**Background**

Mechanics who replace brake and fuel lines often need a tight bend close to a flare nut, or have to correct a line that is already on the car. Bench benders don't fit there, and bending by hand kinks the tube. We want hand pliers that grip the line and bend it.

**Goals**

- Bend line of 4.75 mm and 6.35 mm, wall 0.7 mm, in copper, copper-nickel or soft steel yielding at up to 250 MPa. Line of 6.00 mm should be gripped too.
- Centre-line radius of no more than three tube diameters, with the outer wall stretched by no more than 30%. Old lines follow different curves, so each size needs a tighter and a gentler bend.
- Start a bend within 15 mm of a fitted nut.
- Make a right angle in no more than two bites.
- Go on from the side, over a line fixed at both ends.
- Gripping must not flatten the tube by more than 5% or score its coating.

**Constraints**

- One hand closes the tool, with up to 250 N at the middle of the handles. They measure no more than 90 mm across when a tube is gripped.
- Length up to 260 mm; mass up to 450 g.
- Nothing yields at 1.5 times the working load.
- Hands are wet with oil and brake fluid. Whatever the hand holds must stay on under a 300 N pull.
- 20,000 a year, at a factory cost of about €8.
- The maker produces hand tools. It cannot grind bores, and it won't pay for two sets of tooling where one would do.

# The design

## What the tube asks of the tool

The stiffest line is 6.35 mm steel. Its full plastic moment is (6.35³ − 4.95³)/6 × 250 MPa = 5.6 N m. The 4.75 mm copper line, at an assumed 150 MPa, needs only 1.7 N m.

Three load cases follow:

- a squeeze of 250 N at mid-handle;
- the twist of 5.6 N m, which the hand resists by pushing the two handles in opposite directions, out of the plane of the tool;
- a pull of 300 N along a handle.

The 30% stretch limit sets the smallest radius: 3.175/0.30 = 10.6 mm for the large tube and 2.375/0.30 = 7.9 mm for the small one. Three diameters set the largest: 19 and 14.2 mm.

## Two round jaws instead of a former and a hollow

The tube passes through the jaws parallel to the pivot. It is clamped where they meet, then wrapped round one of them.

| Choice | Option | Result |
|---|---|---|
| Jaws | Convex former pressing into a hollow saddle | One radius per groove. Two radii for two tubes need four grooves, and the 6.00 mm line a fifth; at the same pitch the outermost stands about 56 mm from the pivot and clamps with 645 N |
| | **Two convex jaws** | Either jaw can be the former, so three grooves give six bends |
| Lever blank | Milled from bar | A block of about 233 × 50 × 25 mm, 2.3 kg, for a lever of roughly 180 g |
| | **Forged** | Thick jaw and thin shank in one piece |
| Pivot | Screw and nut | Needs locking, and one more piece |
| | Plain rivet | Setting it squeezes the levers together |
| | **Shouldered rivet** | The shoulder takes the setting force, and the joint stays free |
| Handle | Solid steel, 14 × 13 mm oval | Adds about 130 g and passes 450 g |
| | **Slim tang with a moulded grip** | 400 g in all |

Two identical levers would save a forging die, but then each tube would have only one radius. The jaws therefore differ, and the handles are the same.

## Grooves, radii and the distance to the nut

The narrow jaw, on the former lever, bends on centre-line radii of 10.5, 12 and 13 mm. The wide jaw, on the saddle lever, bends on 12, 13.5 and 14.5 mm. The worst stretch is that of the 6.00 mm line, 3/12 = 25%.

Each jaw is a D in section, with its round side toward the other jaw. Its thickness along the tube follows from the radius: the wide jaw reaches 12.3 mm either side of the middle, so a nut clears it at that distance from the start of the bend when the line is clamped square.

The large groove is 24 mm from the pivot, the 6.00 mm one 32.5 mm and the small one 40.2 mm, so the stiffer tube gets more force. With the hand at 145 mm, 250 N gives 250 × 145/24 = 1,510 N on the large tube, 1,120 N on the 6.00 mm line and 900 N on the small one.

The grooves are 5.0, 6.2 and 6.5 mm wide. When the ridges beside them meet, the openings are 4.65, 5.9 and 6.25 mm, each 0.1 mm under its tube. The ridges therefore limit flattening to 0.1/4.75 = 2.1%. The grooves are forged, though, and their depth has no tolerance yet. A facing pair may be 0.1 mm too deep before the line is loose, or 0.14 mm too shallow before it flattens by 5%; this has to be toleranced, and perhaps coined, before release. The grooves' lips and exits are rounded at about 1 mm to spare the coating.

The 6.00 mm line needs a groove of its own. In the large one it would lie with 0.25 mm of play, and an opening of 5.9 mm there would pinch it but flatten 6.35 mm line by 7%. The third groove pushes the small one outward by 8.4 mm and costs it a fifth of its grip, but the 4.75 mm line is also the least stiff.

Steel line leans in the nip until its two contact points are 5.6 N m/1,510 N = 3.7 mm apart. With the tube between floors of 9.8 and 11.3 mm radius, that is 3.7/27.5 rad, or about 8 degrees. Steel line of 6.00 mm, at 4.9 N m, leans furthest: 4.4/25.5 rad, or about 10 degrees. The floors run about 100 degrees round the narrow jaw and about 90 round the wide one, so the wide jaw needs a second bite for a right angle. After lean and springback, so does the narrow one with steel line.

## Levers that put the hand in the plane of the joint

The bosses lie face to face. Each shank is cranked by 4 mm, so both grips are centred on the plane where the levers meet and a squeeze doesn't twist the tool.

The shank is 7 mm thick and tapers from 12 mm wide, 45 mm behind the pivot, to 9.8 mm near the grip. At the wide end the stress is 250 N × 100 mm/150 mm³ = 167 MPa. Times 1.5, that reaches the yield of plain mild steel. Hardened 42CrMo4, at about 44 HRC, has ample reserve, with a yield of about 1,200 MPa, and resists dents in the ridges.

The jaws open 45 degrees, until a jaw's heel meets the other lever's neck. The tips are then about 34 mm apart. No spring is fitted; the fingers open the tool.

## A joint that is free but doesn't rock far

The saddle lever turns on a 7.9 mm shank in an 8 mm bore. The former lever is held between the rivet's shoulder and its spun 6 mm tail. In a squeeze the tail carries 250 + 1,510 = 1,760 N in shear: 1,760/28.3 mm² = 62 MPa.

The twist is harder on the joint. The grips are 55 mm apart at mid-hand, so each takes 5.6/0.055 = 100 N sideways. At 145 mm that pries the joint with 14.5 N m. An 18 mm lap face and a 14.5 mm head resist it: 14.5 N m/(9 + 7.25 mm) = 890 N at the head's rim.

The 0.15 mm of end play lets them take up the load after 0.15/16.25 rad = 0.5 degrees. The shank would cock in its bore only at 0.1/6.4 rad = 0.9 degrees.

## Pieces and how they are made

| Piece | Number | Material | Process | What it asks of the shape |
|---|---|---|---|---|
| Saddle lever, former lever | 1 each | 42CrMo4 | Forge, mill the lap face and ridges, ream, harden, blacken, oil | 5 degrees of draft, rounded edges, an open lap face |
| Rivet | 1 | C10C | Cold-head, blacken; spin the tail at assembly | Soft tail, small root radii, no undercut |
| Grip | 2 | TPE, 90 Shore A | Injection-mould in two halves with a side core | Tapered socket, notches open along the pull |

At 20,000 tools a year, forging dies and a grip mould are worth their cost. Bores are reamed before hardening, since they can't be ground afterwards; the 0.1 mm of pivot play allows for that. The grip is symmetrical about its parting plane, so one mould serves both levers.

Nothing is bought in as a finished part; steel bar, wire and TPE are.

## Order of assembly

1. Lay the former lever on the saddle lever, with oil between.
2. Push the rivet through from the saddle lever's side until its shoulder seats.
3. Spin the tail, oil the joint and check that it swings.
4. Degrease the tangs and drive on the grips, guards outward. Each socket is 0.3 mm a side smaller than its tang, and six barbs bite into it.

## Check against the brief

| Target | Verdict |
|---|---|
| 4.75 and 6.35 mm line gripped | Met as drawn: openings 0.1 mm under the tube; open until the grooves' depth is toleranced |
| 6.00 mm line gripped | Met as drawn: its own groove, with an opening of 5.9 mm; the same tolerance is open |
| Radius up to 3 diameters | Met: 2.5 at most |
| Stretch up to 30% | Met: 25% at most |
| Tighter and gentler bend | Met, though they differ by only 1.5 mm |
| Bend within 15 mm of a nut | Met when clamped square: 12.3 mm; about 12.3 + 13.5 × sin 10° = 14.6 mm while steel line leans, to be tested |
| Right angle in two bites | To be tested, with springback |
| On from the side | Met: the open jaws' tips are about 34 mm apart |
| One hand, up to 250 N | Holds steel line by the sums above, at a lean of up to 10 degrees; to be tested |
| Flattening up to 5% | Met as drawn when clamped square: 2.1%; to be tested while steel line leans in the nip |
| Coating not scored | To be tested |
| 90 mm across the handles | Met: 79 mm at the heels when shut, about 82 mm with steel line leaning in the nip |
| 260 mm, 450 g | Met: 244 mm, 400 g |
| No yield at 1.5 times the squeeze | Met in the shanks, at 250 of about 1,200 MPa, and in the rivet's shear, at 93 of about 0.58 × 450 = 260 MPa; the rivet's bending is to be worked out with the twist, then tested |
| No yield at 1.5 times the twist | Not shown: depends on the rivet tail, below; then to be tested |
| Grip holds 300 N | To be tested; estimated at 350 N when oily |
| Oil and brake fluid | To be tested on the grips, once a grade of TPE is chosen |
| €8 | Not costed: forging, hardening, moulding and assembly have to be priced before release; served by the shared grip mould, the riveted joint, unground bores and the lack of a spring |

The weak spots are known:

- **Rivet tail.** If the tail alone bore the 890 N at the head's rim, its root would see about 340 MPa, and 510 MPa at 1.5 times the load, against an estimated yield of 450 MPa once cold-worked. The squeeze bends it too. The 1.5 factor therefore depends on the shoulder staying seated. The clamping force for that has to be worked out; if spinning can't give it, the tail must be thicker.
- **Pivot play.** It can reach 0.1 + 0.036 + 0.05 = 0.19 mm with tolerances.
- **Sideways flex.** The slim shanks give a few millimetres at the grip under the twist; this is an estimate.
- **Reach.** Passing 6.35 mm line over the ridge in front of its groove opens the handles to about 100 mm at mid-hand.
- **Mixed-up grooves.** The two larger grooves differ by 0.3 mm in width and bear no marks. Line of 6.35 mm shut in the 6.00 mm groove can be flattened by 7%, past the limit. Sizes must be marked beside the grooves before release.
- **Moulding time.** The grip's solid finger guard sets the cooling time, estimated at a minute.

design.py (build123d, millimetres) builds the pieces and their assembly, and ends with product, the parts list, where each made piece names the folder of its shop programs. Its other words: bodies: what moves as one, the first standing still; joins: how the copies of a body hold; joints: a tree, each at 0 in the pose drawn; holds_by: the pair that keeps a setting, or hand, or load; stops: copies that meet at the end of a range; order: each copy with the way it comes from, and how far; show: about six seconds of the product at work; stands: false if it is held, hung or bolted down; set: formed after fitting; yearly: how many are made in a year; spec: the ratings, loads, sizes and flows of such a product; tolerances: datums, sizes and fits that matter, by piece.

FILE: design.py
"""Brake line bending pliers: two forged levers on a shouldered rivet, with moulded grips.

The tube is clamped in a pair of grooves and wrapped round either jaw, at a radius of 2 to 2.5 tube diameters."""
from functools import cache
from math import cos, radians, sin, tan

from build123d import *


# Levers. The origin is the pivot, on the lap face. Outlines are lists of corners (x, y, radius).
DRAFT, EDGE_R = 5, 1.5
THICK = 7
PAD_D, PAD_H, PAD_SLOPE = 18, 0.5, 7  # raised lap face, wide to take the working twist
MID, BOSS = PAD_H + THICK / 2, PAD_H + THICK
BACK = -16.2
NECK = [(-20.5, BACK, 2.5), (-11, BACK, 14), (2.5, -11.3, 15), (26, 12.6, 34), (55, 15.2, 0), (55, 26.7, 0),
        (10.5, 25, 42), (-11, 5.8, 10), (-11, 0, 1), (-17.5, 0, 2.5), (-20.5, -5.5, 2.5)]
NECK_END = 45  # from here the shank is cranked onto the lap plane
HANDLE_AT, HANDLE_ANGLE = (93.5, 23.5), 4.5
HANDLE = Pos(*HANDLE_AT) * Rot(Z=HANDLE_ANGLE)
TANG_FROM, TANG_TO = -5, 93  # from the grip's mouth
TANG_ROOT, TANG_END = (9.8, THICK), (6.4, 5.2)  # width and thickness
BARBS, BARB_H, BARB_BACK, BARB_RAMP = (45, 60, 75), 0.7, 0.3, 6  # on both faces of the tang, they bite into the grip

# Jaws, both convex. Their ridges are milled flat at y = 0, where they meet.
CREST = 0.3  # milled off each ridge
GROOVES = [(-40.2, 4.75, 5), (-32.5, 6, 6.2), (-24, 6.35, 6.5)]  # place, tube and width: brake tube of 3/16 inch, 6 mm and 1/4 inch
PINCH = 0.1  # the shut grooves are so much lower than their tube
FORMER_R, SADDLE_R = (10.5, 12, 13), (12, 13.5, 14.5)  # radius of the tube's centre line in each groove
FLANK = 1  # the grooves grow shallower round the nose, to this depth on the faces
SADDLE_LAND = 11.3  # half the wide jaw's thickness behind its ridges
TIP, RIDGE_END, HEEL = -46.4, -20, -8
LIP_R, RIM_R = 1.15, 1  # the grooves' lips and exits spare the tube's coating
RAMP_ANGLE, RAMP_R = 35, 3  # from the last ridge down to the jaw's root
JAW_BACK = BACK - MID * tan(radians(DRAFT))
JAW = [(-44.9, 2, 0), (TIP, -12, 2.5), (-31.5, JAW_BACK, 6), (HEEL, JAW_BACK, 4), (-17.5, 2, 0)]
OPEN = 45  # each jaw's heel meets the other lever's neck

# Rivet, put in from below: the saddle lever turns on its shank, the former lever is held between its shoulder and its spun tail.
SET_D, SET_H, HEAD_RIM = 10.5, 2.6, 0.5
HEAD_D, HEAD_H = 14.5, 3.3
SEAT_D, SEAT = 15.5, BOSS - 0.5  # spot face under the head, and its height over the lap face
PIVOT_D, TAIL_D = 8, 6  # the holes' centres stand 1.2 and 1.6 diameters from the edge of the boss
PIVOT_PLAY, END_PLAY = 0.1, 0.15  # head and lap faces take a twist before the shank can cock
ROOT_R, LEAD_IN, MOUTH = 0.3, 0.2, 0.3  # radius under head and shoulder, the shank's chamfer, and the holes'

# Grips. The origin is the middle of the mouth. Each corner of the outline rises to its corner of the crest.
GRIP_H, GRIP_LEAN = 13, 0.06  # thickness, and the sides' lean at the parting line
GRIP_LEVELS = (0, 15, 30, 45, 60, 73, 85)  # degrees round the section
GRIP = [((2, -7.7, 3), (5, -3.8, 1)), ((88, -7.3, 100), (88, -3.6, 50)),  # inner edge
        ((109, -6.5, 3.2), (100, -3.3, 0.6)), ((99, 2, 15), (96.5, -1.3, 5)), ((93, 9.9, 4), (93.5, 1.5, 1.2)),  # end and heel
        ((85.5, 5.4, 10), (86, -1.2, 12)), ((58, 6.9, 200), (58, -0.6, 200)), ((17, 7.9, 20), (17, -0.4, 20)),  # outer edge
        ((8, 10, 6), (9, 0.6, 5)), ((-0.5, 16, 3.6), (3.5, 4, 1)), ((-4.5, 11, 4), (2.2, 2.6, 1))]  # finger guard
NOTCH_FIRST, NOTCH_PITCH, NOTCH_W, NOTCH_SLANT, NOTCH_DEPTH = 20.5, 6.55, 3.2, 25, 0.7
NOTCH_ENDS = [4.5, 2, 1.5, 1.5, 1.5, 1.5, 1.5, 1.5, 1.8, 3.3, 4.5]
SQUEEZE = 0.3  # the grip is driven on: its socket is so much smaller than the tang on each side
VENT_D, VENT_L, VENT_Y = 2, 11, 0.5  # lets the air out, and its pin steadies the mould's core


def outline(corners):
    """A flat face inside rounded corners."""
    with BuildSketch() as sketch:
        with BuildLine():
            FilletPolyline([(x, y) for x, y, _ in corners], radius=[r for _, _, r in corners], close=True)
        make_face()
    return sketch.face()


def tang_section(x, room=0, barb=0):
    """The drafted, round-edged section at x along the tang, with room all round."""
    share = (x - TANG_FROM) / (TANG_TO - TANG_FROM)
    w, h = ((a + (b - a) * share) / 2 + room for a, b in zip(TANG_ROOT, TANG_END))
    h += barb
    top, r = w - h * tan(radians(DRAFT)), EDGE_R + room
    return Plane.YZ.offset(x) * outline([(w, 0, 0), (top, h, r), (-top, h, r), (-w, 0, 0), (-top, -h, r), (top, -h, r)])


@cache
def handle():
    """Boss, neck, shank and barbed tang, alike on both levers."""
    middle = Plane.XY.offset(MID)
    barbs = [row for x in BARBS for row in ((x - BARB_BACK, 0), (x, BARB_H), (x + BARB_RAMP, 0))]  # steep toward the jaws
    tang = [HANDLE * tang_section(x, barb=barb) for x, barb in [(TANG_FROM, 0), *barbs, (TANG_TO, 0)]]
    with BuildPart() as part:
        with BuildSketch(middle):
            add(outline(NECK))
        extrude(amount=THICK / 2)
        draft(part.faces().sort_by(Axis.Z)[1:-1], middle, DRAFT)
        fillet(part.edges().group_by(Axis.Z)[-1].sort_by(Axis.X)[:-1], EDGE_R)
        mirror(about=middle)
        split(bisect_by=Plane.YZ.offset(NECK_END), keep=Keep.BOTTOM)
        loft([part.faces().sort_by(Axis.X)[-1], *tang], ruled=True)
    return part.part


def ridges(bends):
    """Half the jaw's thickness at the tip's ridge, at the next one, and at the last two."""
    return [bend - tube / 2 + FLANK for bend, (_, tube, _) in zip(bends, GROOVES)]


def jaw_walls(part):
    """The edges of a jaw's drafted walls; one between two walls stands twice."""
    return part.faces().filter_by(lambda face: abs(face.normal_at().Z - sin(radians(DRAFT))) < 0.001).edges()


@cache
def jaw(bends, land):
    """A D-shaped jaw as forged: four ridges and three grooves run round its nose and out over both faces."""
    top = max(ridges(bends))
    foot = RIDGE_END + (top - land) / tan(radians(RAMP_ANGLE))
    with BuildPart() as plan:
        extrude(outline(JAW), amount=top + 1)
        draft(plan.faces().sort_by(Axis.Z)[1:-1], Plane.XY, DRAFT)
    with BuildPart() as part:
        for start, ridge in zip((TIP - 1, GROOVES[0][0], GROOVES[1][0]), ridges(bends)):
            with BuildSketch(Plane.YZ.offset(start)):
                with Locations((CREST - ridge, 0)):
                    Circle(ridge)
                    Rectangle(-BACK, 2 * ridge, align=(Align.MAX, Align.CENTER))
            extrude(amount=-start)
        split(bisect_by=Plane.XY)
        for (x, tube, width), bend in zip(GROOVES, bends):
            with Locations(Plane.YZ * Pos(PINCH / 2 - bend, 0, x)):
                Torus(bend + (width - tube) / 2, width / 2, mode=Mode.SUBTRACT)
        with BuildSketch(Plane.XZ) as ramp:
            Polygon((foot, land), (0, land), (0, 2 * top - land), (2 * RIDGE_END - foot, 2 * top - land), align=None)
            fillet(ramp.vertices().sort_by_distance((foot, land))[0], RAMP_R)
        extrude(amount=2 * BACK, both=True, mode=Mode.SUBTRACT)
        add(plan.part, mode=Mode.INTERSECT)
        walls = jaw_walls(part)
        fillet([edge for edge in part.edges() if edge not in walls and edge.center().Z > 0.01], LIP_R)
        walls = jaw_walls(part)
        fillet([edge for edge in walls if walls.count(edge) == 1 and edge.center().Z > 0.01], RIM_R)
        mirror(about=Plane.XY)
    return part.part


def lever(bends, land, hole):
    with BuildPart() as part:
        add(jaw(bends, land))
        split(bisect_by=Plane.XZ)
        add(handle())
        Cone(PAD_D / 2, PAD_D / 2 + MID * tan(radians(PAD_SLOPE)), MID, align=(Align.CENTER, Align.CENTER, Align.MIN))
        with Locations(-Plane.XY):
            CounterSinkHole(hole / 2, hole / 2 + MOUTH, counter_sink_angle=90)
    return part.part


def make_former_lever():
    return lever(FORMER_R, BOSS, TAIL_D)


def make_saddle_lever():
    with BuildPart() as part:
        add(lever(SADDLE_R, SADDLE_LAND, PIVOT_D))
        with BuildSketch(Plane.XY.offset(SEAT)):
            Circle(SEAT_D / 2)
        extrude(amount=BOSS - SEAT, mode=Mode.SUBTRACT)
        with Locations((0, 0, SEAT)):
            CounterSinkHole(PIVOT_D / 2, PIVOT_D / 2 + MOUTH, counter_sink_angle=90)
    return part.part


def make_rivet():
    """The rivet as set, its shoulder on the lap plane."""
    under, shank = SEAT + END_PLAY, (PIVOT_D - PIVOT_PLAY) / 2
    with BuildPart() as part:
        with BuildSketch(Plane.XZ) as section:
            with BuildLine():
                side = Polyline((HEAD_D / 2, under + HEAD_RIM), (HEAD_D / 2, under), (shank, under), (shank, 0), (TAIL_D / 2, 0),
                                (TAIL_D / 2, -BOSS), (SET_D / 2, -BOSS), (SET_D / 2, -BOSS - HEAD_RIM))
                axis = Line((0, under + HEAD_H), (0, -BOSS - SET_H))
                TangentArc(axis @ 0, side @ 0, tangent=(1, 0))
                TangentArc(axis @ 1, side @ 1, tangent=(1, 0))
            make_face()
            fillet([section.vertices().sort_by_distance(root)[0] for root in ((shank, under), (TAIL_D / 2, 0))], ROOT_R)
            chamfer(section.vertices().sort_by_distance((shank, 0))[0], LEAD_IN)
        revolve(axis=Axis.Z)
    return part.part


@cache
def grip_half():
    """The grip's outside above its parting line: a loft from outline to crest, less the slanted notches."""
    with BuildPart() as plain:
        for angle in map(radians, GRIP_LEVELS):
            inset = (1 - GRIP_LEAN) * (1 - cos(angle)) + GRIP_LEAN * sin(angle)
            with BuildSketch(Plane.XY.offset(GRIP_H / 2 * sin(angle))):
                add(outline([[a + (b - a) * inset for a, b in zip(*pair)] for pair in GRIP]))
        loft()
    lean, top = tan(radians(NOTCH_SLANT)), plain.part.bounding_box().max.Y
    with BuildPart() as notches:
        with BuildSketch():
            for i, end in enumerate(NOTCH_ENDS):
                with Locations((NOTCH_FIRST + i * NOTCH_PITCH, 0)):
                    Polygon((-end * lean, end), (-top * lean, top), (-top * lean - NOTCH_W, top), (-end * lean - NOTCH_W, end), align=None)
        extrude(amount=GRIP_H / 2, taper=-DRAFT)
        add(Pos(0, -NOTCH_DEPTH, -NOTCH_DEPTH) * plain.part, mode=Mode.SUBTRACT)
    with BuildPart() as part:
        add(plain.part)
        add(notches.part, mode=Mode.SUBTRACT)
    return part.part


@cache
def socket():
    """The smooth, undersize room for the tang, down to a flat floor, and the vent behind it."""
    with BuildPart() as part:
        loft([tang_section(x, -SQUEEZE) for x in (TANG_FROM, TANG_TO)])
        with BuildSketch(Plane.YZ.offset(TANG_TO)):
            with Locations((VENT_Y, 0)):
                Circle(VENT_D / 2)
        extrude(amount=VENT_L, taper=1)
    return part.part


def make_grip():
    with BuildPart() as part:
        add(grip_half())
        mirror(about=Plane.XY)
        add(socket(), mode=Mode.SUBTRACT)
    return part.part


LAP_Z = max(ridges(SADDLE_R))

if __name__ == "__main__":
    upper = Pos(Z=LAP_Z)
    lower = upper * Rot(X=180)
    grip = make_grip()
    assembly = Compound(children=[
        lower * make_saddle_lever(),  # Saddle lever-1
        upper * make_former_lever(),  # Former lever-1
        lower * make_rivet(),  # Rivet-1
        lower * HANDLE * grip,  # Grip-1
        upper * HANDLE * grip,  # Grip-2
    ])

ALONG_X, ALONG_Y = cos(radians(HANDLE_ANGLE)), sin(radians(HANDLE_ANGLE))
product = {
    "name": "Brake line bending pliers",
    "yearly": 20000,
    "pieces": {
        "Saddle lever": {"folder": "saddle_lever", "material": "alloy steel 42CrMo4", "finish": "blackened steel"},
        "Former lever": {"folder": "former_lever", "material": "alloy steel 42CrMo4", "finish": "blackened steel"},
        "Rivet": {"folder": "rivet", "material": "cold-heading steel C10C", "finish": "blackened steel", "set": True},
        "Grip": {"folder": "grip", "material": "TPE", "finish": "#0052c4 plastic"},  # 90 Shore A
    },
    "bodies": {"saddle": ["Saddle lever-1", "Grip-1"], "former": ["Former lever-1", "Rivet-1", "Grip-2"]},
    "joins": [["Rivet-1", "Former lever-1", "stake"], ["Grip-1", "Saddle lever-1", "press"], ["Grip-2", "Former lever-1", "press"]],
    "joints": [{"name": "open", "type": "hinge", "on": "saddle", "moves": "former", "at": [0, 0, LAP_Z], "axis": [0, 0, 1],
                "range": [0, OPEN], "holds_by": "hand"}],
    "stops": [{"joint": "open", "at": at, "between": ["Former lever-1", "Saddle lever-1"]} for at in (0, OPEN)],
    "order": [
        {"put": ["Saddle lever-1"]},
        {"put": ["Former lever-1"], "from": [0, 0, 1], "travel": 30},
        {"put": ["Rivet-1"], "from": [0, 0, -1], "travel": 25},  # the joint and the spun tail are then oiled, and the tangs degreased
        {"put": ["Grip-1"], "from": [ALONG_X, -ALONG_Y, 0], "travel": 105},
        {"put": ["Grip-2"], "from": [ALONG_X, ALONG_Y, 0], "travel": 105},
    ],
    "show": [{"move": {"open": OPEN}, "seconds": 1.8}, {"move": {"open": 0}, "seconds": 1.8},
             {"move": {"open": OPEN / 2}, "seconds": 1.2}, {"move": {"open": 0}, "seconds": 1.2}],
    "stands": False,  # it is held in the hand
    "spec": {"size": [244, 79, None], "grams": 400, "loads": [
        {"joint": "open", "newtons": 250},  # the squeeze
        {"on": "Grip-2", "newtons": 100, "way": [0, 0, 1]},  # the twist that bends 6.35 mm steel line, as a force on one grip
        {"on": "Grip-2", "newtons": 300, "way": [ALONG_X, ALONG_Y, 0]}]},  # a pull on the grip
    "tolerances": {
        "Rivet": {"datums": [[0, (HEAD_D + PIVOT_D) / 4, SEAT + END_PLAY], [0, (PIVOT_D - PIVOT_PLAY) / 2, MID]],
                  "features": [{"at": [0, 0, MID], "d": PIVOT_D - PIVOT_PLAY, "size": [-0.05, 0]},
                               {"at": [0, (PIVOT_D + TAIL_D) / 4, 0], "place": 0.07}]},  # head to shoulder, formed in one die
        "Saddle lever": {"datums": [[0, PAD_D / 2 - 1, 0], [0, PIVOT_D / 2, MID]],
                         "features": [{"at": [0, 0, MID], "d": PIVOT_D, "size": "H9"}, {"at": [0, SEAT_D / 2 - 1, SEAT], "place": 0.05}]},
        "Former lever": {"datums": [[0, PAD_D / 2 - 1, 0], [0, TAIL_D / 2, MID]]},
    },
}
